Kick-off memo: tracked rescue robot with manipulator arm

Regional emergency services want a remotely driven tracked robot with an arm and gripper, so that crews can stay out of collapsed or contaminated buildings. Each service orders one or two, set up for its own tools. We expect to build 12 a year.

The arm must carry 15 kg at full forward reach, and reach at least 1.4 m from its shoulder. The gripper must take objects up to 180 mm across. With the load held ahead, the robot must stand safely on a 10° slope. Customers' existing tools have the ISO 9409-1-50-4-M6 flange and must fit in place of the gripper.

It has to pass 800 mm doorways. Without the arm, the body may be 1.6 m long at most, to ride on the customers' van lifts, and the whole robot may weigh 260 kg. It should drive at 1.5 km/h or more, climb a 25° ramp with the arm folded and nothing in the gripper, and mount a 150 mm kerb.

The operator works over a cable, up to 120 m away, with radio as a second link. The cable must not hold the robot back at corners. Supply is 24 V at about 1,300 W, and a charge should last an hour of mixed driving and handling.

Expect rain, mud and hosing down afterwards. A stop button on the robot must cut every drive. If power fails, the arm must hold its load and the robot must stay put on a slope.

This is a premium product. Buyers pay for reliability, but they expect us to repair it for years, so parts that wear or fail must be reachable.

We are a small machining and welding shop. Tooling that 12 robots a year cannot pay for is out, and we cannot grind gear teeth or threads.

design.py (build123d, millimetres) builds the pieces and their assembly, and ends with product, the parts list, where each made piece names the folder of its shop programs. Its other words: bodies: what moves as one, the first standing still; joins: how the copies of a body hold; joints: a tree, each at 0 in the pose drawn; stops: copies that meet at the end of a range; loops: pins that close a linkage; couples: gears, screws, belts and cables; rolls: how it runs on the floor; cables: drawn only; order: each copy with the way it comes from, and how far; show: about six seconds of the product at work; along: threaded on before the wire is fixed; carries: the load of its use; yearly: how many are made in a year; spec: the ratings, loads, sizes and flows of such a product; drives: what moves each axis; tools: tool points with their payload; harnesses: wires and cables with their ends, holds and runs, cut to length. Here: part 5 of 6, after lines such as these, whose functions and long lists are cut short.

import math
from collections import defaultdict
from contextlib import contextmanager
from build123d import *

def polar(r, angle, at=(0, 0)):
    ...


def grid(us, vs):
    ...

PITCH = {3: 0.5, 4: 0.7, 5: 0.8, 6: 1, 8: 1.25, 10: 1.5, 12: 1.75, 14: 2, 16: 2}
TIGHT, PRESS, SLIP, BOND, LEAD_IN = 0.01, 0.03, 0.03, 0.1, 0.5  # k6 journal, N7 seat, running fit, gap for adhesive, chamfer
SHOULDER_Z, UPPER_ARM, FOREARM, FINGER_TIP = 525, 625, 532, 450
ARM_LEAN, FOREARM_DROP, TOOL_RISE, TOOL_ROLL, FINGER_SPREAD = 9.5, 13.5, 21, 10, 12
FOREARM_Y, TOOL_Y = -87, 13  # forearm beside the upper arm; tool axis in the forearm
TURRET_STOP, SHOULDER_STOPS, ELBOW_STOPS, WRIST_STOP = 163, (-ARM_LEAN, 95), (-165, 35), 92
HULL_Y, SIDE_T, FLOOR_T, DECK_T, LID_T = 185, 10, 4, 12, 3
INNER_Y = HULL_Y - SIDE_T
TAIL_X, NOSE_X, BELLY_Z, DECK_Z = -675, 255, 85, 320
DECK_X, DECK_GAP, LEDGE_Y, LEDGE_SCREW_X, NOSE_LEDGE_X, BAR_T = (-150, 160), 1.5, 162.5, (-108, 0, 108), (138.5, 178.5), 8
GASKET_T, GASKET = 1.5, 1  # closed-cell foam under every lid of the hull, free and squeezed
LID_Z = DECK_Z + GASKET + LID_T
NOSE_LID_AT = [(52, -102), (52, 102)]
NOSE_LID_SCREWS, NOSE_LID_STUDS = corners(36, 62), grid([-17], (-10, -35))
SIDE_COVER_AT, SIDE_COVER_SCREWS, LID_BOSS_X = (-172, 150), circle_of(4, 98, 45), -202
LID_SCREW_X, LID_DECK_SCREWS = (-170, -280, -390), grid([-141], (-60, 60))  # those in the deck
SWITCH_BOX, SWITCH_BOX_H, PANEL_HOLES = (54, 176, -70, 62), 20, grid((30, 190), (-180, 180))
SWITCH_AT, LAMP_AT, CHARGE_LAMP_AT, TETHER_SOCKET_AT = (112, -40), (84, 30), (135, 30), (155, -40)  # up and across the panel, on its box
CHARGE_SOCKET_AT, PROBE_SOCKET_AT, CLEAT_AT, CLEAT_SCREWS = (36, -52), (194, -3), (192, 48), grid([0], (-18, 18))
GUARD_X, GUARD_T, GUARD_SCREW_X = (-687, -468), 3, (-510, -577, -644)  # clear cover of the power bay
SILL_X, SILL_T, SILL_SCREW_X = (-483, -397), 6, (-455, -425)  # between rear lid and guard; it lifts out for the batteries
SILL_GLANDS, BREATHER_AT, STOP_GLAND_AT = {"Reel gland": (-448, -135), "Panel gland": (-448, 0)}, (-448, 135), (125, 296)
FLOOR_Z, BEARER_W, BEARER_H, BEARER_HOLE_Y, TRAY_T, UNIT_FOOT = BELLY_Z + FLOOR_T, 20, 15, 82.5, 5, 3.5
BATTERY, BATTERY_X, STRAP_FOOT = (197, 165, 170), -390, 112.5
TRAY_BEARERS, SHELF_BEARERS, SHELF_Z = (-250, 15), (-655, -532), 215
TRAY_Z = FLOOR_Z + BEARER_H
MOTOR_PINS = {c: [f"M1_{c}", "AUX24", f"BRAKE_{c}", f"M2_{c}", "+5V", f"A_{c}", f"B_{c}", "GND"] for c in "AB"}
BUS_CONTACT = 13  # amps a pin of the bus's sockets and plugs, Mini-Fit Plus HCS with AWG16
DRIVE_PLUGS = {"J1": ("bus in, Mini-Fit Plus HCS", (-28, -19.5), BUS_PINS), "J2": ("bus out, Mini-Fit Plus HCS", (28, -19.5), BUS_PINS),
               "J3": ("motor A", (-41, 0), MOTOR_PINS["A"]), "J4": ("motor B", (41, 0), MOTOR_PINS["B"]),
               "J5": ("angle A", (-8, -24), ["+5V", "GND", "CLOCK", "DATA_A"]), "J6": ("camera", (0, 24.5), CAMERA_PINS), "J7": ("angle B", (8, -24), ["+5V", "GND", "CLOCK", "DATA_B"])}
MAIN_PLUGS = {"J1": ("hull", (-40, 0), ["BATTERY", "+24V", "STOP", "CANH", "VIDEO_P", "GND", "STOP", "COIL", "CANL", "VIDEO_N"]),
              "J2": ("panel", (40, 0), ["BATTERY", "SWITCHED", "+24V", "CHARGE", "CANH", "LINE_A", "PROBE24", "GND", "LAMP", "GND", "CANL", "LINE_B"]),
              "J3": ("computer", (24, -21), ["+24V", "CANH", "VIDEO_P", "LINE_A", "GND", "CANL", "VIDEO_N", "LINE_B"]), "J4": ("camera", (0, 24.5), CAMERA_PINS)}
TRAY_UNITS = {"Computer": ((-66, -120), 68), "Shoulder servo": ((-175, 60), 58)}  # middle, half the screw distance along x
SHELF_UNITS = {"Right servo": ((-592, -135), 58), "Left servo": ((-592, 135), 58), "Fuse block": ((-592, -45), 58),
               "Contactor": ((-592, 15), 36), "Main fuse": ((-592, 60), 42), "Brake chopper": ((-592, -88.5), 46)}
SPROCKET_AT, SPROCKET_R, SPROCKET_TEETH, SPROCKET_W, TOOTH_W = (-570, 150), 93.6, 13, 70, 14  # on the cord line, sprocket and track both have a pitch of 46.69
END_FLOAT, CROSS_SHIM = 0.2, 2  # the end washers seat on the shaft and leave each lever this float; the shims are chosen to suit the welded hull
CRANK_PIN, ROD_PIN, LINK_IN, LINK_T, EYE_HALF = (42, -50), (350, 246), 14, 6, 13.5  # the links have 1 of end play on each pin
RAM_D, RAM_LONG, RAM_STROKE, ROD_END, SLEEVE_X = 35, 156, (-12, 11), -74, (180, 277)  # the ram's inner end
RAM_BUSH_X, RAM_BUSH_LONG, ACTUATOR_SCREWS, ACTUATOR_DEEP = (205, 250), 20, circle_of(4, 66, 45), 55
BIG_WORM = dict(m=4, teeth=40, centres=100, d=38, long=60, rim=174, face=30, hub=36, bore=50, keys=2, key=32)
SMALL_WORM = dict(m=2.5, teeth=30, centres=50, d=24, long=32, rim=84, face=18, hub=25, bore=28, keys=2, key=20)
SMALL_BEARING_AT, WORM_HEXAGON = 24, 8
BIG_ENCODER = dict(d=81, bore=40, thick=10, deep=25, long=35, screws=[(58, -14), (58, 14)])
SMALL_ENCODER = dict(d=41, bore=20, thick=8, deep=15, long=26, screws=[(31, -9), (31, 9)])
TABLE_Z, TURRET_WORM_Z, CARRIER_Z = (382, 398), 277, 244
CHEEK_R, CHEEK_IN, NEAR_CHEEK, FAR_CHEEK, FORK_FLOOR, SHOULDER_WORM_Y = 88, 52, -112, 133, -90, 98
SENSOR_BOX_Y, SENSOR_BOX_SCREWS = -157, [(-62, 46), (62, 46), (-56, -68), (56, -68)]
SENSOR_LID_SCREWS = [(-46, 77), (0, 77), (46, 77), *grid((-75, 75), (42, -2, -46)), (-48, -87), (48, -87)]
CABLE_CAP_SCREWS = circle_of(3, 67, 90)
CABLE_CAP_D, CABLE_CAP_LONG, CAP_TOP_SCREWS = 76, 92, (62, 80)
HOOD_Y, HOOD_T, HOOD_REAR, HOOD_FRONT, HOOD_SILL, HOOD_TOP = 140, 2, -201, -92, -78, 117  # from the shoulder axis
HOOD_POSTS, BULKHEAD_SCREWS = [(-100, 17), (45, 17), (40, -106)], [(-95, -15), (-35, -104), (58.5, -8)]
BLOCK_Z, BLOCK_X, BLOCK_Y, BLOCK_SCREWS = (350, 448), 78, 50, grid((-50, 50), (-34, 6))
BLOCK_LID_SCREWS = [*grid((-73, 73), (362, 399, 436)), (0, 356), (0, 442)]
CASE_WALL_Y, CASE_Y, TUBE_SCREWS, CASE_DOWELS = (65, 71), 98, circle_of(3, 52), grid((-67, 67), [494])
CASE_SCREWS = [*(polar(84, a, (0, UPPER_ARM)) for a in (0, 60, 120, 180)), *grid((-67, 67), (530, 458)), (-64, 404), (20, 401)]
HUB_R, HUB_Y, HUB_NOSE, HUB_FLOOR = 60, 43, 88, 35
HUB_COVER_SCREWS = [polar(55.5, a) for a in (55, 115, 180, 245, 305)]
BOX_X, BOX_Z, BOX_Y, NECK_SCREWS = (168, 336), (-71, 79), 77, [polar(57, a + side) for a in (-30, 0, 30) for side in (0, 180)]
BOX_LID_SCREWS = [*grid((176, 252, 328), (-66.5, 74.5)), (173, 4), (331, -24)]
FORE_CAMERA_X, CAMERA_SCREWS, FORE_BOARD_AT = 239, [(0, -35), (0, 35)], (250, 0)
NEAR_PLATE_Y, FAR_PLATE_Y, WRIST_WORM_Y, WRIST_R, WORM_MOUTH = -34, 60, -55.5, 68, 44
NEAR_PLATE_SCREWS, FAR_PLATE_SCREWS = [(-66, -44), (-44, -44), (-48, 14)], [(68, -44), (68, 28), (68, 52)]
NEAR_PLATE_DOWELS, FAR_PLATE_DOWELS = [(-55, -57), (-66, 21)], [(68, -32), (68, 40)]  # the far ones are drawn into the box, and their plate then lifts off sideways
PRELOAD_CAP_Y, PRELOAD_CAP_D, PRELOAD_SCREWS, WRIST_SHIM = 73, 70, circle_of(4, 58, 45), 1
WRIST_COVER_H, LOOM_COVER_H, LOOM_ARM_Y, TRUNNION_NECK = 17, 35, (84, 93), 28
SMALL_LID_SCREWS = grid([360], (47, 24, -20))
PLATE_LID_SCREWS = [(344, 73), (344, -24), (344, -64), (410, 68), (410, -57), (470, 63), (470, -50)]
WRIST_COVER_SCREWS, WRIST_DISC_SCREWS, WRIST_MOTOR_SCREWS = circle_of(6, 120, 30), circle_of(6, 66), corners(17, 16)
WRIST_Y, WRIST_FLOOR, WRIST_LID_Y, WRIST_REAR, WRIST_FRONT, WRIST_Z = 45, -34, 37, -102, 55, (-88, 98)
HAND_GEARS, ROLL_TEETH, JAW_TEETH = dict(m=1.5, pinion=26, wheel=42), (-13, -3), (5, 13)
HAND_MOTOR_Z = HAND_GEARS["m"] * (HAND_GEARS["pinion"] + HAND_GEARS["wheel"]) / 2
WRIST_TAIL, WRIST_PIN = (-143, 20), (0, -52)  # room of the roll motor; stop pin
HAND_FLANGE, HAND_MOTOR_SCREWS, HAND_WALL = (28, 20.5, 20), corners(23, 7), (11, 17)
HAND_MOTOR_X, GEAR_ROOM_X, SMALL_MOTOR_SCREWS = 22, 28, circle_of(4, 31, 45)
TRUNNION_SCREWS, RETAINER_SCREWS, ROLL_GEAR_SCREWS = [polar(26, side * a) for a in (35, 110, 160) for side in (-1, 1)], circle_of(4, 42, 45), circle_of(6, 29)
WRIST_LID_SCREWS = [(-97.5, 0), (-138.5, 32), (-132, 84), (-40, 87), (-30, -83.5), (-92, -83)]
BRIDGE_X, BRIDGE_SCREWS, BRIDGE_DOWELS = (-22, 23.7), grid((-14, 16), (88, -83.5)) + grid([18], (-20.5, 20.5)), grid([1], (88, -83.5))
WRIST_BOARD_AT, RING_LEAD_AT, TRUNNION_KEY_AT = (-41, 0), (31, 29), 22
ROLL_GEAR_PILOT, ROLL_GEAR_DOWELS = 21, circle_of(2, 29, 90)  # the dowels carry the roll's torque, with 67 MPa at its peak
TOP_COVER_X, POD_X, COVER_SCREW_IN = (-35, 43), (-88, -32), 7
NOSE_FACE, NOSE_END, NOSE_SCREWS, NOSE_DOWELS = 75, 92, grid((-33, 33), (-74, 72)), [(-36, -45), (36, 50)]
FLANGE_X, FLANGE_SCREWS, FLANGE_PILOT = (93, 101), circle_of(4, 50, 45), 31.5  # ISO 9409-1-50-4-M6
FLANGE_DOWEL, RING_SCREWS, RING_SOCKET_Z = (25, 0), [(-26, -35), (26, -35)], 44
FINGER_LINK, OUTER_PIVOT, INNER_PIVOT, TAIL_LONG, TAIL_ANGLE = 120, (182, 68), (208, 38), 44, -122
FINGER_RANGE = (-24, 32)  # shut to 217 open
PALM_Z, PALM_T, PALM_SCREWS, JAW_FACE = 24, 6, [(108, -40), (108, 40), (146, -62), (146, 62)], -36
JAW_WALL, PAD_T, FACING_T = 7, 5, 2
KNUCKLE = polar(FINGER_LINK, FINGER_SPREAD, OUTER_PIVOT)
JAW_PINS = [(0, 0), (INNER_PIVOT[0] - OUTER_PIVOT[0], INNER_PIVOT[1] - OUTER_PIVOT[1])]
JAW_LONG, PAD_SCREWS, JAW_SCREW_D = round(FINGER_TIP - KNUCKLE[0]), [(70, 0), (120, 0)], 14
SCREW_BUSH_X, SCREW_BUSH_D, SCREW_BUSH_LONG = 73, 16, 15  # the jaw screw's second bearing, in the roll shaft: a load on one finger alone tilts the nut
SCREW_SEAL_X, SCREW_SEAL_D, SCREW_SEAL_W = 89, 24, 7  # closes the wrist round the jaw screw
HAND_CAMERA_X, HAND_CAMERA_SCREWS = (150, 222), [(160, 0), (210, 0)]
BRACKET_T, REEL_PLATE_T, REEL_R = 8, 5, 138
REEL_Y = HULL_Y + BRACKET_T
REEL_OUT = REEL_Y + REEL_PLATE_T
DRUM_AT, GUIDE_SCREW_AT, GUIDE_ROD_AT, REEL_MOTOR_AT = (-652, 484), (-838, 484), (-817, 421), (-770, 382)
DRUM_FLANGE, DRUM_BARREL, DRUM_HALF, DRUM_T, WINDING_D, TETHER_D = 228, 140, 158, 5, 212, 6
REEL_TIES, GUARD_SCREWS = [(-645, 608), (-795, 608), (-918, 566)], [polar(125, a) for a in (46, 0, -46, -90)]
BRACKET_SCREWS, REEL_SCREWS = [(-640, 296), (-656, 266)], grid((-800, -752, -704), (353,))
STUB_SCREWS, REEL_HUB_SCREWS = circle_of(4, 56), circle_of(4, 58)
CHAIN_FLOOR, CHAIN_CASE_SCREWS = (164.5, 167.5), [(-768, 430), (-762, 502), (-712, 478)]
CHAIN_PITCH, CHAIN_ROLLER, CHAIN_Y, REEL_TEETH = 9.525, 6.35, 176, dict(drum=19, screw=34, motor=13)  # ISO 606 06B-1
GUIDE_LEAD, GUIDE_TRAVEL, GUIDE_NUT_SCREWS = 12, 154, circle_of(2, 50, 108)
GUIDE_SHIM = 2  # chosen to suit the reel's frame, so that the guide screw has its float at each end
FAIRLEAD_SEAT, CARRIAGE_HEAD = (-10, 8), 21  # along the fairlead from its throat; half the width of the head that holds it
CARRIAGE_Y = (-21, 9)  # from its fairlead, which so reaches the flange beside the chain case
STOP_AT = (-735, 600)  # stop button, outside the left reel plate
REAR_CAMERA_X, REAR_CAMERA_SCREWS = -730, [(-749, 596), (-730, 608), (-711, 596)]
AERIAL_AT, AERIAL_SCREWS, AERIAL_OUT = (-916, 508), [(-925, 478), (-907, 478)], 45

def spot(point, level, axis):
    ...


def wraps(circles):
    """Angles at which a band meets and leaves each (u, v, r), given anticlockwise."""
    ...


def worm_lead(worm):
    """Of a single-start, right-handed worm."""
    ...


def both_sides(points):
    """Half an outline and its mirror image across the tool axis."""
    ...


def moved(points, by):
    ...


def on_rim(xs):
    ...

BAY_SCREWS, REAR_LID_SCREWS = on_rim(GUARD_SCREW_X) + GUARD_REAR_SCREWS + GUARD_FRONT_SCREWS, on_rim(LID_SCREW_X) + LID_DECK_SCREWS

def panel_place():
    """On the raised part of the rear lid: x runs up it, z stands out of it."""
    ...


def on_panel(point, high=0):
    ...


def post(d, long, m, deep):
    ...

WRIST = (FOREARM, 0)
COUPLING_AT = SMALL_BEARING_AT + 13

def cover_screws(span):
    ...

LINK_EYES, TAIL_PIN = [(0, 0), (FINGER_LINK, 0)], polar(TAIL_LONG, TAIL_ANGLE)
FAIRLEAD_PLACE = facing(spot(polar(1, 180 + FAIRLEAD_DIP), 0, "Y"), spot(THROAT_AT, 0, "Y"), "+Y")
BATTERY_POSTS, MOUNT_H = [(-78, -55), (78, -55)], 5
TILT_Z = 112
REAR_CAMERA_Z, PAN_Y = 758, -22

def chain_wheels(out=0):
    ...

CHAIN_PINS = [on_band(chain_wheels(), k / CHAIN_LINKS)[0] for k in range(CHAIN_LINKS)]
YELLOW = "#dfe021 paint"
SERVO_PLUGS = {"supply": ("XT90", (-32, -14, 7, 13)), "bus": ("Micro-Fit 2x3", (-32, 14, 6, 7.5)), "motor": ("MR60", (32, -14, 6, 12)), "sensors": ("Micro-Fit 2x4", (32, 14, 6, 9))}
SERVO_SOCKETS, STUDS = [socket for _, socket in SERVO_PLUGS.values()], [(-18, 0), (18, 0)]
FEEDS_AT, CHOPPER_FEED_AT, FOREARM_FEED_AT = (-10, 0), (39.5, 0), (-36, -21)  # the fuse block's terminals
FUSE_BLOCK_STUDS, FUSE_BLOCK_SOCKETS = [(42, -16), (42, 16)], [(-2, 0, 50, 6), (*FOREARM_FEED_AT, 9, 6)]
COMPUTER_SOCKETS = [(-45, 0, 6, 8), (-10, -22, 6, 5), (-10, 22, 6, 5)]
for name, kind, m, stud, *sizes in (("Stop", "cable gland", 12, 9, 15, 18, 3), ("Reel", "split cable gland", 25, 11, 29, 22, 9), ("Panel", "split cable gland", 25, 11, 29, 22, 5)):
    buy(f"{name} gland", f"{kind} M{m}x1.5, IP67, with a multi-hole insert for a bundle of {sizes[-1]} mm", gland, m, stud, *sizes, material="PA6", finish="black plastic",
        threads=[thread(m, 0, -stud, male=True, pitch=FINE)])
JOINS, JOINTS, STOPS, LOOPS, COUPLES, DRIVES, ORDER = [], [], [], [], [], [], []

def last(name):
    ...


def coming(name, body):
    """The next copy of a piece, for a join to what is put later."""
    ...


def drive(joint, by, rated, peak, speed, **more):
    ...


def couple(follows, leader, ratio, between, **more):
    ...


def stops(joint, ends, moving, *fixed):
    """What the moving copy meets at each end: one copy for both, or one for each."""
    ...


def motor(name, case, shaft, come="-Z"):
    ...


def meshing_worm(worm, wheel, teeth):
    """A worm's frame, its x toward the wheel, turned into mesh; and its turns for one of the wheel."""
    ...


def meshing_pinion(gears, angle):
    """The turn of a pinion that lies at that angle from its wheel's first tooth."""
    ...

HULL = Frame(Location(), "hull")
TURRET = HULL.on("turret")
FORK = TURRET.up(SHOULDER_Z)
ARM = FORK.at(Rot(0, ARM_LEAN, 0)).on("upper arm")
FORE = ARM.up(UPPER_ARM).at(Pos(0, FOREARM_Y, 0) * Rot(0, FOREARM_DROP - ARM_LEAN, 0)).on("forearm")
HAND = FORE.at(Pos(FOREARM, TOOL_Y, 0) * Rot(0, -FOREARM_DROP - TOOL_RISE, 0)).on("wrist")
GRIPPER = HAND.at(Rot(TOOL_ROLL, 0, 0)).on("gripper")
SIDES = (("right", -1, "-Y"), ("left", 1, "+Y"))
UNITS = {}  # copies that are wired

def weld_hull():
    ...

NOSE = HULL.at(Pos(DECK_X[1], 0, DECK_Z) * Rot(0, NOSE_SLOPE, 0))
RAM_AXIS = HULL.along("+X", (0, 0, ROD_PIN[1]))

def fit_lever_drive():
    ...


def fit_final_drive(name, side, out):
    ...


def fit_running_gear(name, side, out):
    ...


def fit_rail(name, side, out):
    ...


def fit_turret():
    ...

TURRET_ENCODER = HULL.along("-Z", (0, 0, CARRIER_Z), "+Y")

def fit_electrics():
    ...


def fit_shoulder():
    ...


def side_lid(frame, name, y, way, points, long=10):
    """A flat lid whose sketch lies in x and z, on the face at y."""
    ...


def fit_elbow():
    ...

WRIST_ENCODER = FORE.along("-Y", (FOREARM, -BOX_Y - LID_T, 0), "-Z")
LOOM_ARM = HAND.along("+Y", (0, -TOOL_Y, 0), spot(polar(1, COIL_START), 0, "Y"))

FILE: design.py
def fit_forearm():
    screws = NEAR_PLATE_SCREWS + FAR_PLATE_SCREWS
    with FORE.group("forearm", "+X"):
        FORE.put("Forearm box")
        with FORE.group("wrist", "+X"):
            fit_wrist_drive()
            fit_wrist()
        FORE.dowels("Pull dowel", FAR_PLATE_DOWELS, BOX_X[1] + 8.5, FORE.put("Cable plate", "+Y"), "-X")
        FORE.screws("Cap", 8, 25, screws, BOX_X[1] - 10, "-X")
        FORE.many("Set screw M10", screws, BOX_X[0] + 0.5, "-X")
        axis = FORE.along("+Y", (FOREARM, 0, 0))
        axis.up(FAR_PLATE_Y).bearing("71906 2RS", "Cable trunnion-1", "Cable plate-1")
        axis.up(FAR_PLATE_Y + 9).put("Wrist shim")
        axis.up(PRELOAD_CAP_Y).put("Preload cap")
        axis.screws("Countersunk", 4, 12, PRELOAD_SCREWS, BOX_Y)
        LOOM_ARM.put("Loom arm")
        LOOM_ARM.many("Set screw M4", [(0, sum(LOOM_ARM_Y) / 2)], -(TRUNNION_NECK - SLIP) / 2 - 6, "-X", 10)
    FORE.screws("Cap", 8, 20, NECK_SCREWS, BOX_X[0] - 8, "-X", singly=True)
    stand = FORE.at(Pos(FORE_CAMERA_X, 0, BOX_Z[1]))
    neck, head = stand.on("forearm camera pan"), stand.on("forearm camera tilt")
    parts = [stand.copy("Forearm camera"), neck.copy("Forearm camera neck"), head.copy("Forearm camera head")]
    stand.step(parts)
    stand.screws("Button", 5, 12, CAMERA_SCREWS, 4)
    neck.joint(neck.body, "forearm", at=(0, 0, 34), range=[-170, 170])
    head.joint(head.body, neck.body, "+Y", (0, 32, TILT_Z), range=[-90, 25])
    drive(neck.body, parts[:2], 0.5, 0.8, 60)
    drive(head.body, parts[1:], 0.5, 0.8, 60)


def fit_wrist_drive():
    trunnion = HAND.along("-Y", (0, -WRIST_Y, 0))
    wheel = trunnion.up(TOOL_Y - WRIST_Y - WRIST_WORM_Y)
    case = FORE.along("-X", (FOREARM, WRIST_WORM_Y, SMALL_WORM["centres"]), "-Z")
    worm, ratio = meshing_worm(case.on("wrist worm"), wheel, SMALL_WORM["teeth"])
    spindle, reach = coming("Small worm", worm.body), FOREARM - BOX_X[1]
    side = FORE.put("Worm plate")
    FORE.dowels("Dowel 6x16", NEAR_PLATE_DOWELS, BOX_X[1] + 8.5, side, "-X")
    case.up(SMALL_BEARING_AT).bearing("7200", spindle, side, "-Z")
    wheel.put("Small worm wheel")
    with FORE.group("wrist housing", "+Y"):
        pin, = HAND.dowels("Dowel 8x20", [WRIST_PIN], WRIST_FLOOR, HAND.put("Wrist housing"), "-Y")
        shaft = trunnion.put("Drive trunnion")
        trunnion.screws("Countersunk", 5, 12, TRUNNION_SCREWS, 1)
        trunnion.up(2).bearing("71906 2RS", shaft, side)
        trunnion.key(28, TRUNNION_KEY_AT, SMALL_WORM["key"], count=SMALL_WORM["keys"])
    wheel.up(SMALL_WORM["hub"] / 2).put("Lock nut M25")
    case.step([worm.copy("Small worm")], [(0, 0, -40), (0, 0, -70)], lead=worm_lead(SMALL_WORM), at=worm.point(0, 0, 0))
    case.up(-SMALL_BEARING_AT - 9).bearing("7200", spindle, side, "-Z")
    case.down(-WORM_MOUTH).put("Worm plug")
    worm.up(COUPLING_AT).put("Worm coupling", travel=180)
    face = case.down(reach).at(Rot(0, 0, 90))
    pair = motor("Wrist", face, worm.down(reach))
    face.screws("Cap", 3, 12, WRIST_MOTOR_SCREWS, -5, "-Z")
    ends = [FOREARM_DROP + TOOL_RISE + way * WRIST_STOP for way in (-1, 1)]
    HAND.joint("wrist pitch", "forearm", "+Y", range=ends)
    stops("wrist pitch", ends, pin, side)
    worm.joint("wrist worm", "forearm")
    couple("wrist worm", "wrist pitch", -ratio, [spindle[0], "Small worm wheel-1"])
    drive("wrist pitch", pair, 100, 150, 20, brake=True)  # 8.6 N m x 30 x 0.39 at the start; the peak at the bridge's 9 A
    UNITS["wrist motor"] = pair[0]


def fit_wrist():
    axis, housing, ratio = HAND.along("+X"), "Wrist housing-1", -HAND_GEARS["wheel"] / HAND_GEARS["pinion"]
    UNITS["wrist board"] = HAND.along("+Y", (WRIST_BOARD_AT[0], WRIST_FLOOR, 0)).board("Drive board")
    spindle = axis.on("jaw screw")
    pairs, pinions = {}, {}
    for name, side, turned in (("Jaw", -1, 0), ("Roll", 1, TOOL_ROLL)):
        face = axis.at(Pos(0, side * HAND_MOTOR_Z, HAND_MOTOR_X))
        pinion = pinions[name] = face.on(f"{name.lower()} pinion").at(Rot(0, 0, turned) * meshing_pinion(HAND_GEARS, 90 * side - turned))
        pairs[name] = motor(name, face, pinion, [(0, 0, 200)])
        face.screws("Cap", 3, 10, HAND_MOTOR_SCREWS, 0)
        pinion.joint(pinion.body, "wrist")
        UNITS[f"{name.lower()} motor"] = pairs[name][0]
    with axis.group("jaw screw"):
        shaft = spindle.put("Jaw screw")
        spindle.key(10, GEAR_ROOM_X + 6, 10)
        spindle.up(GEAR_ROOM_X).put("Jaw gear", "-Z")
        axis.up(GEAR_ROOM_X).put("Bearing retainer", "-Z")
        axis.up(GEAR_ROOM_X - 14).bearing("3200", shaft, housing, "-Z")
        spindle.down(GEAR_ROOM_X - 14).put("Thin nut M10")
    axis.screws("Countersunk", 4, 10, RETAINER_SCREWS, GEAR_ROOM_X + 3)
    pinions["Jaw"].up(10).put("Hand pinion", glue=pairs["Jaw"][1])
    pinions["Roll"].put("Roll pinion", glue=pairs["Roll"][1])
    axis.dowels("Dowel 5x16", NOSE_DOWELS, WRIST_FRONT - 8.5, housing)
    roll = GRIPPER.along("+X")
    with axis.group("wrist nose"):
        nose, hollow = HAND.put("Wrist nose"), coming("Roll shaft", "gripper")
        axis.at(Pos(0, HAND_MOTOR_Z, WRIST_FRONT)).put("Pinion bush", "-Z", press=nose)
        axis.up(NOSE_END - 12).bearing("61908 2RS", hollow, nose)
        axis.step([axis.copy("Roll slip ring stator"), roll.copy("Roll slip ring rotor")])
        axis.screws("Countersunk", 3, 25, RING_SCREWS, WRIST_FRONT, "-Z")
        with roll.group("roll shaft", travel=80):
            roll.put("Roll shaft")
            roll.up(SCREW_BUSH_X).put("Screw bush", press=hollow[0])
        roll.screws("Button", 3, 12, RING_SCREWS, FLANGE_X[1])
        axis.up(WRIST_FRONT + 2).bearing("61908 2RS", hollow, nose, "-Z")
        roll.dowels("Dowel 5x16", ROLL_GEAR_DOWELS, WRIST_FRONT + 11, hollow[0], "-Z")
        roll.up(WRIST_FRONT + 2).put("Roll gear", "-Z")
        roll.screws("Countersunk", 4, 20, ROLL_GEAR_SCREWS, WRIST_FRONT - 11, "-Z")
    axis.screws("Cap", 6, 25, NOSE_SCREWS, NOSE_FACE - 7)
    roll.up(SCREW_SEAL_X).put("Shaft seal 14", travel=120, press=hollow[0])  # its lip goes over the thread on a thin sleeve
    HAND.up(WRIST_Z[1]).put("Wrist top cover")
    HAND.up(WRIST_Z[1]).screws("Cap", 4, 25, cover_screws(TOP_COVER_X), 18)
    HAND.down(WRIST_Z[0]).put("Wrist pod")
    HAND.down(WRIST_Z[0]).screws("Cap", 4, 25, cover_screws(POD_X), 18)
    HAND.dowels("Dowel 5x16", BRIDGE_DOWELS, WRIST_LID_Y - 8.5, housing, "+Y")
    trunnion = HAND.along("+Y", (0, WRIST_Y, 0))
    with HAND.group("wrist bridge", "+Y", 80):
        trunnion.put("Cable trunnion", press=HAND.put("Wrist bridge"))
    HAND.screws("Countersunk", 4, 16, BRIDGE_SCREWS, WRIST_Y, "+Y")
    HAND.put("Wrist lid", [(0, 1, 0), (-40, 0, 0), (0, 60, 0)])
    HAND.screws("Countersunk", 4, 16, WRIST_LID_SCREWS, WRIST_Y, "+Y")
    roll.joint("gripper roll", "wrist", at=(0, 0, NOSE_FACE), range=[-180 - TOOL_ROLL, 180 - TOOL_ROLL])
    spindle.joint("jaw screw", "wrist", at=(0, 0, GEAR_ROOM_X))
    couple("roll pinion", "gripper roll", ratio, ["Roll pinion-1", "Roll gear-1"])
    couple("jaw screw", "jaws", -360 / PITCH[JAW_SCREW_D], [shaft, "Jaw nut-1"])
    couple("jaw pinion", "jaw screw", ratio, ["Hand pinion-1", "Jaw gear-1"])
    drive("gripper roll", pairs["Roll"], 25, 38, 52, brake=True)
    drive("jaws", pairs["Jaw"], 2700, 4000, 5.8, brake=True, **{"with": "gripper roll"})


def nut_x(spread):
    return polar(TAIL_LONG, TAIL_ANGLE + spread, OUTER_PIVOT)[0]


def fit_gripper():
    GRIPPER.dowels("Dowel 6x16", [FLANGE_DOWEL], FLANGE_X[0], "Roll shaft-1", "+X")
    GRIPPER.put("Gripper base", "+X", 120)
    GRIPPER.screws("Cap", 6, 20, FLANGE_SCREWS, FLANGE_X[1] + 12, "+X")
    nut_ = GRIPPER.on("jaw nut").at(Pos(nut_x(FINGER_SPREAD), 0, 0))
    nut_.put("Jaw nut", "+X")
    nut_.joint("jaws", "gripper", "+X", kind="slide", range=[round(nut_x(FINGER_SPREAD + a) - nut_x(FINGER_SPREAD), 1) for a in FINGER_RANGE])
    past_screws = [(0, 0, 1), (20, 0, 0), (0, 0, 60)]
    GRIPPER.down(-PALM_Z).put("Palm plate", past_screws)
    GRIPPER.screws("Button", 5, 16, PALM_SCREWS, -PALM_Z - PALM_T, "-Z")
    top = PALM_Z + PALM_T
    for name, half in (("left", GRIPPER), ("right", GRIPPER.down(0))):
        outer = half.on(f"{name} finger").at(Pos(*OUTER_PIVOT) * Rot(0, 0, FINGER_SPREAD))
        inner = half.on(f"{name} inner link").at(Pos(*INNER_PIVOT) * Rot(0, 0, FINGER_SPREAD))
        jaw = half.on(f"{name} jaw").at(Pos(*KNUCKLE))
        up, down, sign = ("+Z", "-Z", 1) if name == "left" else ("-Z", "+Z", -1)
        with half.group(f"{name} finger", [(0, 22, 0), (40, 60, 0)]):
            link = outer.put("Outer link")
            outer.at(Pos(*TAIL_PIN, -15)).put("Dowel 8x30", press=link)
            jaw.put("Jaw", "+X")
            inner.put("Inner link", "-Y")
            jaw.many("Shoulder screw 8x60", JAW_PINS, sign * top, up, 75)
            jaw.many("Stop nut M6", JAW_PINS, -sign * top, down)
            face = jaw.along("-Y", (0, JAW_FACE, 0))
            face.up(PAD_T).put("Jaw facing", glue=face.put("Jaw pad"))
            jaw.screws("Button", 5, 12, PAD_SCREWS, JAW_FACE + JAW_WALL, "+Y")
        outer.joint(outer.body, "gripper")
        inner.joint(inner.body, "gripper")
        jaw.joint(jaw.body, outer.body)
        LOOPS.append({"between": ["jaw nut", outer.body], "type": "slot", "at": outer.point(*TAIL_PIN, 0), "axis": half.way("+Z"), "along": half.way("+Y")})
        LOOPS.append({"between": [inner.body, jaw.body], "at": inner.point(FINGER_LINK, 0, 0), "axis": half.way("+Z")})
    with GRIPPER.group("palm top", past_screws):
        GRIPPER.up(PALM_Z).put("Palm plate")
        GRIPPER.up(top).put("Gripper camera")
        GRIPPER.screws("Button", 4, 12, HAND_CAMERA_SCREWS, PALM_Z, "-Z")
    GRIPPER.screws("Button", 5, 16, PALM_SCREWS, top)
    GRIPPER.many("Shoulder screw 8x60", both_sides([OUTER_PIVOT, INNER_PIVOT]), top, travel=75)
    GRIPPER.many("Stop nut M6", both_sides([OUTER_PIVOT, INNER_PIVOT]), -top, "-Z")


def close_arm():
    with FORE.group("forearm board", "+Y"):
        side_lid(FORE, "Forearm board lid", BOX_Y, "+Y", ())
        UNITS["forearm board"] = FORE.along("-Y", (FORE_BOARD_AT[0], BOX_Y, FORE_BOARD_AT[1])).board("Drive board")
    FORE.screws("Button", 4, 10, BOX_LID_SCREWS, BOX_Y + LID_T, "+Y")
    for (_, side, out), lid, name, high in zip(SIDES, ("Side plate lid", "Cable plate lid"), ("Wrist cover", "Loom cover"), (WRIST_COVER_H, LOOM_COVER_H)):
        side_lid(FORE, lid, side * BOX_Y, out, PLATE_LID_SCREWS)
        FORE.screws("Button", 3, 8, SMALL_LID_SCREWS, side * (BOX_Y + LID_T), out)
        if side < 0:
            UNITS["wrist encoder"] = WRIST_ENCODER.encoder("Small", SMALL_ENCODER, "Drive trunnion-1")
        cover = FORE.along(out, (FOREARM, side * (BOX_Y + LID_T), 0))
        cover.put(name)
        points = moved(WRIST_COVER_SCREWS, WRIST)
        FORE.screws("Cap", 4, high + 5, points, side * (BOX_Y + LID_T + high - 4), out)
        FORE.along((0, -side, 0), spot(points[0], side * BOX_Y, "Y"), "+X").put("Stop nut M4", [(0, 0, 7), (60, 0, 0)])  # where the plate is cut back for the worm's plug
        cover.up(high).put("Wrist disc")
        cover.screws("Button", 3, 6, WRIST_DISC_SCREWS, high + 2)
    side_lid(FORE, "Forearm lid", -BOX_Y, "-Y", BOX_LID_SCREWS)
    side_lid(FORE, "Hub cover", -HUB_Y, "-Y", HUB_COVER_SCREWS)
    side_lid(ARM, "Gear case lid", CASE_Y, "+Y", CASE_SCREWS, 60)
    side_lid(ARM, "Block lid", -BLOCK_Y, "-Y", BLOCK_LID_SCREWS)
    with FORK.group("sensor lid", "-Y"):
        side_lid(FORK, "Sensor lid", SENSOR_BOX_Y, "-Y", ())
        cap = FORK.along("-Y", (0, SENSOR_BOX_Y - LID_T, 0))
        cap.put("Cable cap")
        cap.screws("Button", 4, 8, grid([0], CAP_TOP_SCREWS), CABLE_CAP_D / 2, "+Y")
        FORK.screws("Button", 4, 12, CABLE_CAP_SCREWS, SENSOR_BOX_Y, "+Y")
    FORK.screws("Button", 4, 10, SENSOR_LID_SCREWS, SENSOR_BOX_Y - LID_T, "-Y")
    TURRET.step([TURRET.along("+X", (-CHEEK_R, 0, TABLE_Z[1])).copy("Cable way seal")], None, in_place="poured")
    JOINS.append(["Cable way seal-1", "Shoulder fork-1", "glue"])
    with FORK.group("hood", "-X", 150):
        back = FORK.put("Hood back")
        sides = [FORK.along("-Y", (0, side * (HOOD_Y - HOOD_T / 2) + HOOD_T / 2, 0)).put("Hood side", "+Z" if side < 0 else "-Z", weld=back) for _, side, _ in SIDES]
        FORK.put("Hood floor", "+X", 150, weld=[back, *sides])
    FORK.screws("Button", 4, 10, HOOD_POSTS, HOOD_REAR, "-X")


def fit_reel_plate(name, side, out):
    HULL.along("-Y", (0, max(side * HULL_Y, side * REEL_Y), 0)).put("Reel bracket", "+Z" if side < 0 else "-Z")
    HULL.screws("Button", 8, 16, BRACKET_SCREWS, side * REEL_Y, out)
    with HULL.group(f"{name} reel plate", [(0, side * 40, 0), (0, 0, 320)]):
        sheet = HULL.along("-Y", (0, max(side * REEL_Y, side * REEL_OUT), 0)).put(f"{name.capitalize()} reel plate")
        for x, z in (GUIDE_ROD_AT, GUIDE_SCREW_AT):
            boss = HULL.along(out, (x, side * REEL_OUT, z))
            boss.put("Reel boss", weld=sheet)
        boss.up(-REEL_PLATE_T).put("Guide bush", "-Z", press=last("Reel boss"))
        HULL.along("-Y", (DRUM_AT[0], max(side * REEL_Y, side * (REEL_Y - 12)), DRUM_AT[1])).put("Reel guard", "+Z" if side > 0 else "-Z")
        HULL.screws("Button", 6, 16, moved(GUARD_SCREWS, DRUM_AT), side * REEL_OUT, out)
        axis = HULL.along(out, (DRUM_AT[0], side * REEL_OUT, DRUM_AT[1]))
        axis.put("Reel hub")
        axis.screws("Button", 4, 8, REEL_HUB_SCREWS, 4)
    HULL.screws("Cap", 6, 12, REEL_SCREWS, side * REEL_OUT, out)
    return axis


FAIRLEAD = HULL.on("guide carriage").at(Pos(spot(GUIDE_SCREW_AT, 0, "Y")) * FAIRLEAD_PLACE)

def fit_reel():
    axis = fit_reel_plate(*SIDES[0])
    shafts = {}
    for body, (x, z, _), (meet, leave) in zip(("drum", "guide screw", "reel motor"), chain_wheels(), wraps(chain_wheels())):
        pin = min(CHAIN_PINS, key=lambda p: math.dist(p, polar(_, (meet + leave) / 2, (x, z))))
        shafts[body] = HULL.on(body).along("+Y", (x, 0, z), (pin[0] - x, 0, pin[1] - z))
    drum, guide, pinion = shafts.values()
    with HULL.group("drum", "+Y", 400):
        barrel = drum.put("Drum barrel")
        for end in (drum.down(0), drum):
            end.up(DRUM_HALF).put("Drum flange", weld=barrel)
        for end in (drum.down(0), drum):
            stub = end.up(DRUM_HALF + DRUM_T).put("Drum stub")
            end.screws("Countersunk", 5, 10, STUB_SCREWS, DRUM_HALF + DRUM_T + 5)
        drum.key(30, DRUM_HALF + DRUM_T + 13, 14)
        drum.up(CHAIN_Y).put("Reel drum sprocket", glue=stub)
        for k, end in enumerate((drum.down(0), drum), 1):  # the bare drum stands on the press's table
            end.up(REEL_OUT - 13).bearing("61905 2RS", f"Drum stub-{k}", (f"Reel hub-{k}", "hull"), slides=True)
        drum.along("+X", (DRUM_BARREL / 2, 0, 0)).put("Grommet", travel=20, snap=barrel)
        drum.step([drum.copy("Tether")], None, in_place="wound")  # five dead turns stay on the barrel and anchor it
        JOINS.append(["Tether-1", barrel, "linked"])
    carriage = HULL.on("guide carriage").at(Pos(GUIDE_SCREW_AT[0], 0, GUIDE_SCREW_AT[1]))
    with HULL.group("cable guide", "+Y", 420):
        HULL.step([guide.copy("Guide screw"), carriage.copy("Guide nut")])
        carriage.put("Guide carriage", "+Y", 240)
        carriage.screws("Button", 4, 16, GUIDE_NUT_SCREWS, CARRIAGE_Y[0] - 4, "-Y")
        FAIRLEAD.put("Fairlead")
        FAIRLEAD.down(FAIRLEAD_SEAT[0]).put("Lock nut M25", travel=15)
    HULL.along("+Y", (GUIDE_ROD_AT[0], 0, GUIDE_ROD_AT[1])).put("Guide rod", travel=420)
    face, floor = CHAIN_FLOOR
    with HULL.group("chain case", "+Y"):
        HULL.put("Chain case")
        pair = motor("Reel", HULL.along("+Y", (REEL_MOTOR_AT[0], face, REEL_MOTOR_AT[1])), pinion.up(face))
        HULL.screws("Countersunk", 3, 8, moved(SMALL_MOTOR_SCREWS, REEL_MOTOR_AT), floor, "+Y")
    guide.up(CHAIN_Y).put("Reel screw sprocket", glue="Guide screw-1")
    pinion.up(CHAIN_Y).put("Reel motor sprocket", glue=pair[1])
    HULL.step([HULL.at(Pos(0, CHAIN_Y, 0)).copy("Reel chain")], None, in_place="wound")  # closed with a connecting link
    guide.up(REEL_Y - END_FLOAT - GUIDE_SHIM).put("Guide shim", travel=20)
    HULL.many("Reel tie", REEL_TIES, -REEL_Y, "+Y")
    HULL.screws("Button", 8, 20, REEL_TIES, -REEL_OUT, "-Y")
    fit_reel_plate(*SIDES[1]).up(10).put("Hub plug")
    HULL.screws("Button", 8, 20, REEL_TIES, REEL_OUT, "+Y")
    HULL.screws("Button", 5, 16, CHAIN_CASE_SCREWS, REEL_OUT, "+Y")
    axis.step([axis.copy("Reel slip ring stator"), axis.on("drum").copy("Reel slip ring rotor")])
    JOINS.append(["Reel slip ring rotor-1", "Drum stub-1", "glue"])
    camera = HULL.at(Pos(REAR_CAMERA_X, -REEL_OUT, 0))
    head = camera.on("rear camera pan")
    parts = [camera.copy("Rear camera"), head.copy("Rear camera head"), head.copy("Rear camera window")]
    HULL.step(parts, "-Y")
    head.joint(head.body, "hull", at=(0, PAN_Y, REAR_CAMERA_Z - 90), range=[-170, 170])
    drive(head.body, parts[:2], 0.5, 0.8, 60)
    stop = HULL.along("+Y", spot(STOP_AT, REEL_OUT, "Y"))
    stop.put("Stop button")
    stop.down(-REEL_PLATE_T).put("Panel nut M22", travel=45)
    HULL.screws("Button", 5, 10, REAR_CAMERA_SCREWS, -REEL_OUT - 5, "-Y")
    for (_, side, out), lean in zip(SIDES, ((205, 108, 222), (0, 0, 1))):
        foot = HULL.at(Pos(AERIAL_AT[0], side * REEL_OUT, AERIAL_AT[1]))
        foot.at(Rot(0, 0, 90 - 90 * side)).put("Aerial bracket", "+Y")
        HULL.screws("Button", 4, 6, AERIAL_SCREWS, side * (REEL_OUT + 2), out)
        UNITS.setdefault("earth screw", last("Button screw M4x6"))
        base = foot.at(Pos(0, side * AERIAL_OUT, 0))
        base.step([base.copy("Aerial base"), base.along(lean, (0, 0, 39), (lean[2], 0, -lean[0])).copy("Aerial whip")], [(0, 0, 14), (-60, 0, 0)])
        base.down(-2).put("Panel nut M10", travel=12)
    drum.joint("reel", "hull")
    guide.joint("guide screw", "hull")
    pinion.joint("reel motor", "hull", at=(0, 0, face))
    carriage.joint("cable guide", "hull", "+Y", kind="slide", range=[-GUIDE_TRAVEL, GUIDE_TRAVEL])
    for name, sprocket in (("guide screw", "screw"), ("reel motor", "motor")):
        COUPLES.append({"follows": name, "drive": "reel", "between": [f"Reel {sprocket} sprocket-1", "Reel drum sprocket-1"], "belt": "Reel chain-1"})
    couple("cable guide", "guide screw", -GUIDE_LEAD / 360, ["Guide nut-1", "Guide screw-1"], unit=True)  # one pass; the crossed groove turns the nut back at each end
    drive("reel", pair, 6.5, 8, 410)
    UNITS["reel motor"], UNITS["drum"] = pair[0], drum


def close_bay():
    sill = HULL.up(DECK_Z - SILL_T)
    with HULL.group("sill"):
        sill.put("Bay sill")
        sill.many("Breather", [BREATHER_AT], SILL_T)
        sill.many("Panel nut M12", [BREATHER_AT], 0, "-Z")
        for name, at in SILL_GLANDS.items():
            sill.many(name, [at], SILL_T)
        sill.many("Panel nut M25", SILL_GLANDS.values(), 0, "-Z")
    HULL.screws("Countersunk", 4, 16, on_rim(SILL_SCREW_X), DECK_Z, finish=YELLOW)
    HULL.up(DECK_Z).put("Guard gasket")
    HULL.up(DECK_Z + GASKET).put("Bay guard")
    HULL.screws("Button", 4, 10, BAY_SCREWS, DECK_Z + GASKET + GUARD_T)


def close_hull():
    HULL.up(DECK_Z).put("Lid gasket", [(0, 0, 40), (0, -450, 0)])
    with HULL.group("rear lid", [(0, 0, 60), (15, 0, 0), (0, -450, 0)]):
        lid = HULL.put("Rear lid")
        box = HULL.at(panel_place()).put("Switch box", weld=lid)
        HULL.at(Pos(LID_BOSS_X, 0, LID_Z)).put("Lid boss", weld=lid)
        cleat = HULL.at(on_panel(CLEAT_AT))
        cleat.put("Lead cleat")
        cleat.screws("Button", 4, 12, CLEAT_SCREWS, -LID_T, "-Z")
        HULL.at(on_panel(SWITCH_AT, SWITCH_BOX_H)).put("Main switch", snap=box)
        for name, at, high, m, cover in (("Ready lamp", LAMP_AT, SWITCH_BOX_H, 16, None), ("Charge lamp", CHARGE_LAMP_AT, SWITCH_BOX_H, 10, None), ("Panel socket", TETHER_SOCKET_AT, SWITCH_BOX_H, 16, "Tether plug"),
                                         ("Charge socket", CHARGE_SOCKET_AT, 0, 16, "Socket cap"), ("Probe socket", PROBE_SOCKET_AT, 0, 16, "Socket cap")):
            hole = HULL.at(on_panel(at, high))
            hole.put(name)
            hole.down(-LID_T).put(f"Panel nut M{m}")
            if cover:
                hole.put(cover)
    HULL.screws("Button", 4, 10, on_rim(LID_SCREW_X), LID_Z)
    for x, y in LID_DECK_SCREWS:  # the turret is turned aside for the driver
        HULL.at(Pos(x, y, LID_Z)).put("Button screw M4x10", [(0, 0, 45), (0, math.copysign(350, y), 0)])
    lids = NOSE.up(GASKET)
    for at in NOSE_LID_AT:
        NOSE.at(Pos(*at)).put("Nose gasket")
        lids.at(Pos(*at)).put("Nose lid")
        lids.screws("Button", 4, 10, moved(NOSE_LID_SCREWS, at), LID_T)
    lids.screws("Button", 3, 6, moved(NOSE_LID_STUDS, NOSE_LID_AT[1]), LID_T)
    lids.at(Pos(*NOSE_LID_AT[0], LID_T)).put("Name plate", glue="Nose lid-1")


weld_hull()
fit_lever_drive()
for each in SIDES:
    fit_final_drive(*each)
    fit_running_gear(*each)
fit_electrics()
with HULL.group("deck"):
    fit_turret()
HULL.screws("Countersunk", 8, 25, grid(LEDGE_SCREW_X, (-LEDGE_Y, LEDGE_Y)), DECK_Z, finish=YELLOW)
HULL.step([HULL.up(DECK_Z - DECK_T).copy("Deck seam")], None, in_place="poured")
JOINS.append(["Deck seam-1", "Deck-1", "glue"])
for each in SIDES:
    fit_rail(*each)
fit_shoulder()
fit_elbow()
fit_forearm()
fit_gripper()
close_arm()
close_bay()
fit_reel()
close_hull()


# ================================================================ wiring
# BATTERY  24 V 40 Ah, two blocks in series: 80 A fuse, contactor, fuse block; a 5 A tap feeds the main board.
# Drives   24 V from the fuse block. Fuses 1 and 2: track servos, 25 A each; 3: shoulder servo, 20 A; 4: turret board, 10 A; 5: reel and elbow boards, 15 A;
#          6: chopper, 15 A; 7: forearm and wrist boards, 15 A, on a pair of their own that bypasses the reel and elbow boards.
#          Fuses 5 and 7 bear all their motors at once. Each bridge has a shunt; the controller holds each motor to its rating, but for peaks of seconds,
#          turret and levers together to 8 A, and the battery to 55 A. It lets the forearm and wrist motors peak together only briefly, to spare fuse 7.
# AUX24    on each board, behind a 0.75 A resettable fuse, for the thin leads of brakes and camera.
# Control  24 V 3 A from the main switch: computer, lamp, the probe's socket behind a fuse and a diode, and the stop button.
# STOP     24 V 1.4 A through the stop button: the contactor's coil, the rear camera (the main board takes its CAM24 from here), and on each servo the safe torque off input and the brake's supply. So the button
#          cuts all drives and drops the brakes of tracks and shoulder, whatever the bus does. The chopper takes 450 W and holds the cut-off bus at 30 V.
# 5 V 1 A  on each board, for its encoders. One CAN line runs from the main board through the servos and the drive boards to the wrist,
#          where a solder jumper puts in the terminator. All drive boards are alike: the sockets marked "-" are spare.
# Servos: the track and shoulder motors with their brakes and encoders. Drive boards, motor A / motor B / angle A / angle B / camera:
#   turret: turret / levers / turret / levers;  reel: reel;  elbow: elbow / - / shoulder;  forearm: wrist / - / elbow / wrist / forearm;  wrist: roll / jaws / roll / jaws / gripper
# The Elbow loom takes CAN and video from the elbow board, and its 24 V from the forearm's feed.
# CAN and video run as screened twisted pairs, each screen drained to GND at its lower end. One camera at a time is switched onto the video pair.
HARNESSES = []
THIN, BUS, FEED, HEAVY = "AWG26 PTFE", "AWG16 PTFE", "AWG14 PTFE", "4 mm2 PTFE"
BOARD_AMPS = {"reel": 3.1, "elbow": 7.3, "forearm": 6, "wrist": 5.9}  # each board's motors at their rating, with its brakes, camera and logic
FOREARM_AMPS = BOARD_AMPS["forearm"] + BOARD_AMPS["wrist"]
CAN, VIDEO = ("CANH", "CANL"), ("VIDEO_P", "VIDEO_N")
INLINE_T, TRAY_PAIR_AT, ELBOW_PAIR_AT = 7.5, (-170, 13), (-30, 399)  # the forearm feed's plug pairs: their thickness; on the tray; on the elbow housing's front wall


def bench_with(made, steps=ORDER):
    """The list of steps in which a copy is put, and the number of its step."""
    for k, step in enumerate(steps):
        found = (steps, k) if made in step.get("put", ()) else bench_with(made, step.get("steps", ()))
        if found:
            return found


def tie(frame, on, at, out, along, d, after=None):
    """A bundle of that diameter, tied to a mount that is bonded to a face."""
    mount, (steps, k) = frame.along(out, at, along), bench_with(after or on)
    made = mount.put("Tie mount", travel=12, glue=on)
    steps.insert(k + 1, ORDER.pop())
    return {"tie": made, "at": mount.point(0, 0, MOUNT_H + d / 2), "along": mount.way("+X")}


def end(frame, on, by, at, out, row=None, **more):
    return {"on": UNITS.get(on, on), "by": by, "at": frame.point(*at), "out": frame.way(out), **({"row": frame.way(row)} if row else {}), **more}


def plug(board, ref, **more):
    return {"board": UNITS[f"{board} board"], "ref": ref, "keyed": "coloured housing, and the length of its lead", **more}


def bus_plug(board, ref, **more):
    return plug(board, ref, amps=BUS_CONTACT, **more)


def inline_pair(frame, on, at, out, along, first, second):
    """Both halves of a latched plug pair in the forearm's feed, each named as harness.end. The pair is plugged by hand, then tied to its mount."""
    seat = tie(frame, on, at, out, along, INLINE_T)
    half = {"on": seat["tie"], "by": "Mega-Fit 2x1", "at": seat["at"], "row": frame.along(out, at, along).way("+Y")}
    return {**half, "out": [-v for v in seat["along"]], "mates": second}, {**half, "out": seat["along"], "mates": first}


def way_of(frame, *points):
    return [frame.point(*p) for p in points]


def harness(name, after, ends, runs, wires=(), holds=None, cables=(), cover=None):
    """A run is given as its first end or hold, its free length, points on its way, and so on."""
    HARNESSES.append({"name": name, "after": after, "ends": ends, "holds": holds or {}, "wires": list(wires), "cables": list(cables),
                      "runs": [{"via": run, **({"cover": cover} if cover else {})} if isinstance(run, list) else run for run in runs]})


def braided(*run):
    return {"via": list(run), "cover": "braid"}


def motor_wires(a, b, amps, channel="A", brake=True, size=BUS):
    colours = ("red", "orange", "violet", "black", "brown", "green", "yellow", "blue")
    return [[net, f"{a}.{pin}", f"{b}.{pin}", f"{size if pin in (1, 4) else 'AWG24 PTFE'} {colour}", amps if pin in (1, 4) else 0.3]
            for pin, (net, colour) in enumerate(zip(MOTOR_PINS[channel], colours), 1) if brake or pin not in (2, 3)]


def pin_to_pin(a, b, nets):
    return [[net, f"{a}.{pin}", f"{b}.{pin}", f"{THIN} {colour}", 0.2] for pin, (net, colour) in enumerate(zip(nets, ("red", "black", "white", "blue")), 1)]


def screened_pair(a, b, nets, pins, far_pins=None):
    return {"kind": "2x0.14 screened twisted pair, robot cable", "d": 2.6, "from": a, "to": b,
            "cores": [[net, str(pin), str(far), colour, 0.1] for net, pin, far, colour in zip(nets, pins, far_pins or pins, ("white", "blue"))]}


def bus_wires(a, b, amps, size=BUS, minus=(4, 4), plus="+24V"):
    return [[plus, f"{a}.1", f"{b}.1", f"{size} red", amps], ["GND", f"{a}.{minus[0]}", f"{b}.{minus[1]}", f"{size} black", amps]]


def bus_pairs(a, b):
    return [screened_pair(a, b, CAN, (2, 5)), screened_pair(a, b, VIDEO, (3, 6))]


def servo_wires(amps, phases, sensors):
    """From the lead of a motor to the two plugs of its servo."""
    thin = zip(("AUX24", "BRAKE", "+5V", "GND", *sensors), ("orange", "violet", "brown", "blue", "green", "yellow", "grey"))
    return [*([net, f"lead.{pin}", f"motor.{pin}", f"AWG12 PTFE {colour}", amps] for pin, (net, colour) in enumerate(zip(phases, ("red", "black", "white")), 1)),
            *([net, f"lead.{pin + len(phases)}", f"sensors.{pin}", f"AWG24 PTFE {colour}", 0.3] for pin, (net, colour) in enumerate(thin, 1))]


def lead(name, after, a, b, long, way, wires=(), cable=None, holds=None):
    harness(name, after, {"a": a, "b": b}, [["a", long, *way, "b"]], wires, holds, cables=[{"from": "a", "to": "b", **cable}] if cable else (), cover="twisted" if len(wires) > 1 else None)


def on_unit(name, by, at, high, out="+Z", row="+Y", **more):
    (x, y), _ = {**SHELF_UNITS, **TRAY_UNITS}[name]
    return end(HULL, name.lower(), by, (x + at[0], y + at[1], (SHELF_Z if name in SHELF_UNITS else TRAY_Z) + TRAY_T + high), out, row, **more)


def servo(name, which, **more):
    return on_unit(f"{name.capitalize()} servo", *SERVO_PLUGS[which], 30, keyed="the length of its lead", **more)


def sill_gland(name, **more):
    return {"by": f"{name}-1", "at": [*SILL_GLANDS[name], DECK_Z + 18], "along": [0, 0, 1], **more}


def line_cable(a, b):
    return {"kind": "2x0.5 green cable", "d": TETHER_D, "cores": [["LINE_A", "1", a, "white", 0.1], ["LINE_B", "2", b, "brown", 0.1]]}


def wire_supply():
    def post(name, k, out):
        side = -1 if name == "right" else 1
        return end(HULL, f"{name} battery", "ring M6", (BATTERY_X + BATTERY_POSTS[k][0], side * (BEARER_HOLE_Y + BATTERY_POSTS[k][1]), FLOOR_Z + BATTERY[2] + 3), out, "+Z")

    def stud(name, at, high, out):
        return on_unit(name, "ring M6", at, high, out, "+Z")

    for name, net, colour, a, b, long, way in (
            ("Battery link", "MIDDLE", "blue", post("right", 1, "+X"), post("left", 1, "+X"), 97, [(-268, 0, 266)]),
            ("Battery plus", "PLUS", "red", post("left", 0, (-0.96, 0.28, 0)), stud("Main fuse", STUDS[1], 20, (0.96, -0.28, 0)), 95, []),
            ("Battery minus", "GND", "black", post("right", 0, (-0.94, -0.34, 0)), stud("Fuse block", FUSE_BLOCK_STUDS[0], 24, (0.94, 0.34, 0)), 72, []),
            ("Fuse link", "FUSED", "red", stud("Main fuse", STUDS[0], 20, "-X"), stud("Contactor", STUDS[0], 42, "-X"), 87, [(-650, 38, 253)]),
            ("Contactor link", "DRIVES", "red", stud("Contactor", STUDS[1], 42, "+X"), stud("Fuse block", FUSE_BLOCK_STUDS[1], 24, (0.87, 0.5, 0)), 75, [(-528, 0, 254)])):
        lead(name, "Battery strap-2", a, b, long, way_of(HULL, *way), [[net, "a.1", "b.1", f"16 mm2 silicone {colour}", 55]])


TRAY_PAIR = inline_pair(HULL, "Electronics tray-1", (*TRAY_PAIR_AT, TRAY_Z + TRAY_T), "+Z", "+X", "Hull loom.feed", "Shoulder loom.feed in")
ELBOW_PAIR = inline_pair(ARM, "Elbow housing-1", (BLOCK_X - 10, *ELBOW_PAIR_AT), "-X", "+Z", "Shoulder loom.feed out", "Elbow loom.feed")


def wire_hull():
    fitted, wall = last("Terminal cap"), TAIL_X + FLOOR_T
    feeds = [("right supply", 1, 2, HEAVY, 21), ("left supply", 1, 2, HEAVY, 21), ("shoulder supply", 1, 2, HEAVY, 16), ("turret", 1, 4, BUS, 8),
             ("reel", 1, 4, BUS, BOARD_AMPS["reel"] + BOARD_AMPS["elbow"])]
    can = [("main", None, (4, 9)), *((f"{name} bus", (1, 2), (3, 4)) for name in ("right", "left", "shoulder")), ("turret out", (2, 5), None), ("turret", None, (2, 5)), ("reel", (2, 5), None)]
    stop = ["main.3", *(f"{name} bus.{pin}" for name in ("shoulder", "right", "left") for pin in (5, 6)), "coil.1"]
    harness("Hull loom", fitted,
            {**{name: on_unit("Fuse block", "ferrule", at, 28, row="+X", pitch=7.62) for name, at in (("fuses", FEEDS_AT), ("forearm fuse", FOREARM_FEED_AT))},
             **{f"{name} {which}": servo(name, which) for name in ("right", "left", "shoulder") for which in ("supply", "bus")},
             "coil": on_unit("Contactor", "lead", (0, 14), 42), "tap": on_unit("Main fuse", "lead", (0, 0), 20),
             "stop": end(HULL, "Stop button-1", "ferrule", spot(STOP_AT, REEL_OUT - 40, "Y"), "-Y", "+X", pitch=8, after="Panel nut M22-1"),
             "main": plug("main", "J1"), "turret": bus_plug("turret", "J1"), "turret out": bus_plug("turret", "J2"), "reel": bus_plug("reel", "J1"), "feed": TRAY_PAIR[0]},
            [["fuses", 135, [-612, -50, 300], [-648, -62, 303], "rear right", 165, [-655, -145, 298], [-610, -162, 298], "side rear", 140, "side middle", 145, "side front", 140, [-230, -145, 275], "fan"],
             ["rear right", 145, "rear left", 130, [-655, 95, 305], [-630, 116, 300], "left supply"], ["rear left", 160, [-655, 110, 306], [-630, 144, 296], "left bus"],
             ["right supply", 115, [-615, -150, 292], [-590, -158, 298], "side rear"], ["right bus", 200, [-617, -126, 290], [-590, -152, 300], "side rear"],
             ["coil", 130, [-600, 24, 290], [-645, 15, 298], "rear left"], ["tap", 140, [-596, 62, 280], [-640, 72, 300], "rear left"],
             ["stop", 175, [-760, 135, 600], [-800, 165, 580], "reel top", 230, [-910, 186, 484], "reel foot", 225, [-815, 160, 325], [-740, 128, 298], "gland", 125, [-645, 105, 288], [-658, 75, 296], "rear left"],
             ["fan", 100, [-225, -105, 175], "main"], ["fan", 110, [-215, -60, 180], "reel"], ["fan", 195, [-205, -20, 205], [-207, 35, 195], "shoulder supply"], ["fan", 230, [-207, -10, 212], [-207, 62, 200], "shoulder bus"],
             ["fan", 185, [-170, -70, 195], [-100, -52, 175], "turret"], ["fan", 240, [-165, -72, 203], [-50, -54, 182], "turret out"],
             ["forearm fuse", 85, [-632, -64, 280], [-650, -68, 294], "rear right"], ["fan", 200, [-220, -45, 190], [-222, 5, 155], [-212, 13, 126], "feed"]],
            [*(wire for k, (to, plus, minus, size, amps) in enumerate(feeds) for wire in (
                [f"FUSE{k + 1}>+24V", f"fuses.{2 * k + 1}", f"{to}.{plus}", f"{size} red", amps], ["GND", f"fuses.{2 * k + 2}", f"{to}.{minus}", f"{size} black", amps])),
             *bus_wires("forearm fuse", "feed", FOREARM_AMPS, FEED, (2, 2), "FUSE7>+24V"),
             ["BATTERY", "tap.1", "main.1", "AWG20 PTFE red", 3], ["GND", "fuses.11", "main.6", "AWG20 PTFE black", 3],
             ["+24V", "main.2", "stop.1", "AWG22 PTFE orange", 1.4], ["STOP", "stop.2", "main.7", "AWG22 PTFE grey", 1.4],
             *(["STOP", a, b, "AWG22 PTFE grey", 1.1] for a, b in zip(stop[::2], stop[1::2])), ["COIL", "coil.2", "main.8", "AWG22 PTFE violet", 0.2]],
            {"rear right": tie(HULL, "Hull floor-1", (wall, -95, 298), "+X", "+Y", 12, fitted), "rear left": tie(HULL, "Hull floor-1", (wall, 45, 298), "+X", "+Y", 8, fitted),
             **{f"side {name}": tie(HULL, "Hull side-1", (x, -INNER_Y, 300), "+Y", "+X", 11, fitted) for name, x in (("rear", -555), ("middle", -420), ("front", -280))},
             **{f"reel {name}": {**tie(HULL, "Left reel plate-1", spot(at, REEL_Y, "Y"), "-Y", along, 3, "Panel nut M22-1"), "after": "Panel nut M22-1"}
                for name, at, along in (("top", (-872, 566), (1, 0, 1)), ("foot", (-872, 368), (1, 0, -1)))},
             "gland": {"by": "Stop gland-1", "at": [TAIL_X - 14, *STOP_GLAND_AT], "along": [1, 0, 0]}, "fan": {"at": [-215, -100, 222], "along": [0.1, 0.5, -0.86]}},
            [screened_pair("main", "reel", VIDEO, (5, 10), (3, 6)), *(screened_pair(a, b, CAN, out, into) for (a, _, out), (b, into, _) in zip(can, can[1:]) if out)], "braid")
    lead("Chopper lead", fitted, on_unit("Brake chopper", "lead", (30, 0), 30), on_unit("Fuse block", "ferrule", CHOPPER_FEED_AT, 28, row="+X", pitch=7.62), 105, [[-557, -67, 292]],
         [["+24V>FUSE6", "a.1", "b.1", "AWG14 PTFE red", 2], ["GND", "a.2", "b.2", "AWG14 PTFE black", 2]])
    for name, side, _ in SIDES:
        (x, z), (dx, dz) = polar(48.5, 25, SPROCKET_AT), polar(1, 25)
        harness(f"{name.capitalize()} track lead", "@power shelf",
                {"lead": end(HULL, f"{name} track motor", "lead", (x, side * 25, z), (dx, 0, dz)), "motor": servo(name, "motor"), "sensors": servo(name, "sensors")},
                [["lead", 90, [-507, side * 45, 192], "bearer"],
                 *(["bearer", 190, [-510, side * 128, 235], [-518, side * 135 + y, 285], [-545, side * 135 + y, 298], which] for which, y in (("motor", -14), ("sensors", 14)))],
                servo_wires(18, "UVW", ("HALL_U", "HALL_V", "HALL_W")),
                {"bearer": tie(HULL, "Bearer-6", (SHELF_BEARERS[1] + BEARER_W / 2, side * 90, SHELF_Z - 8), "+X", "+Y", 7.5, "@power shelf")})
    lead("Computer lead", "@electronics tray", plug("main", "J3"), on_unit("Computer", "Micro-Fit 2x4", COMPUTER_SOCKETS[0], 40), 120, way_of(HULL, (-160, -130, 170), (-130, -124, 185)),
         [[net, f"a.{pin}", f"b.{pin}", f"AWG22 PTFE {colour}", 0.7] for pin, (net, colour) in enumerate(zip(MAIN_PLUGS["J3"][2], "red yellow white grey black green blue brown".split()), 1)])
    tail = SLEEVE_X[0] - ACTUATOR_DEEP
    lead("Lever lead", "@electronics tray", end(HULL, "Lever actuator-1", "lead", (tail, -52, ROD_PIN[1] - 12), "-X"), plug("turret", "J4"), 200,
         way_of(HULL, (80, -50, 226), (30, -42, 205), (-10, -33, 180)), motor_wires("a", "b", 4.5, "B", brake=False))
    lead("Lever sensor lead", "@electronics tray", end(HULL, "Lever actuator-1", "lead", (tail, -76, ROD_PIN[1] - 12), "-X"), plug("turret", "J7"), 240,
         way_of(HULL, (70, -76, 224), (0, -72, 190), (-46, -62, 160)), pin_to_pin("a", "b", DRIVE_PLUGS["J7"][2]))
    lead("Turret motor lead", "@deck", end(HULL, "turret motor", "lead", (-245, BIG_WORM["centres"] - 23.5, TURRET_WORM_Z), "-Y"), plug("turret", "J3"), 260,
         way_of(HULL, (-205, 25, 258), (-115, -22, 195)), motor_wires("a", "b", 8))
    lead("Turret angle lead", "@deck", end(TURRET_ENCODER, "turret encoder", "lead", (53, 0, BIG_ENCODER["thick"]), "+Z"), plug("turret", "J5"), 205,
         way_of(HULL, (-35, 45, 200), (-65, -35, 165)), pin_to_pin("a", "b", DRIVE_PLUGS["J5"][2]))
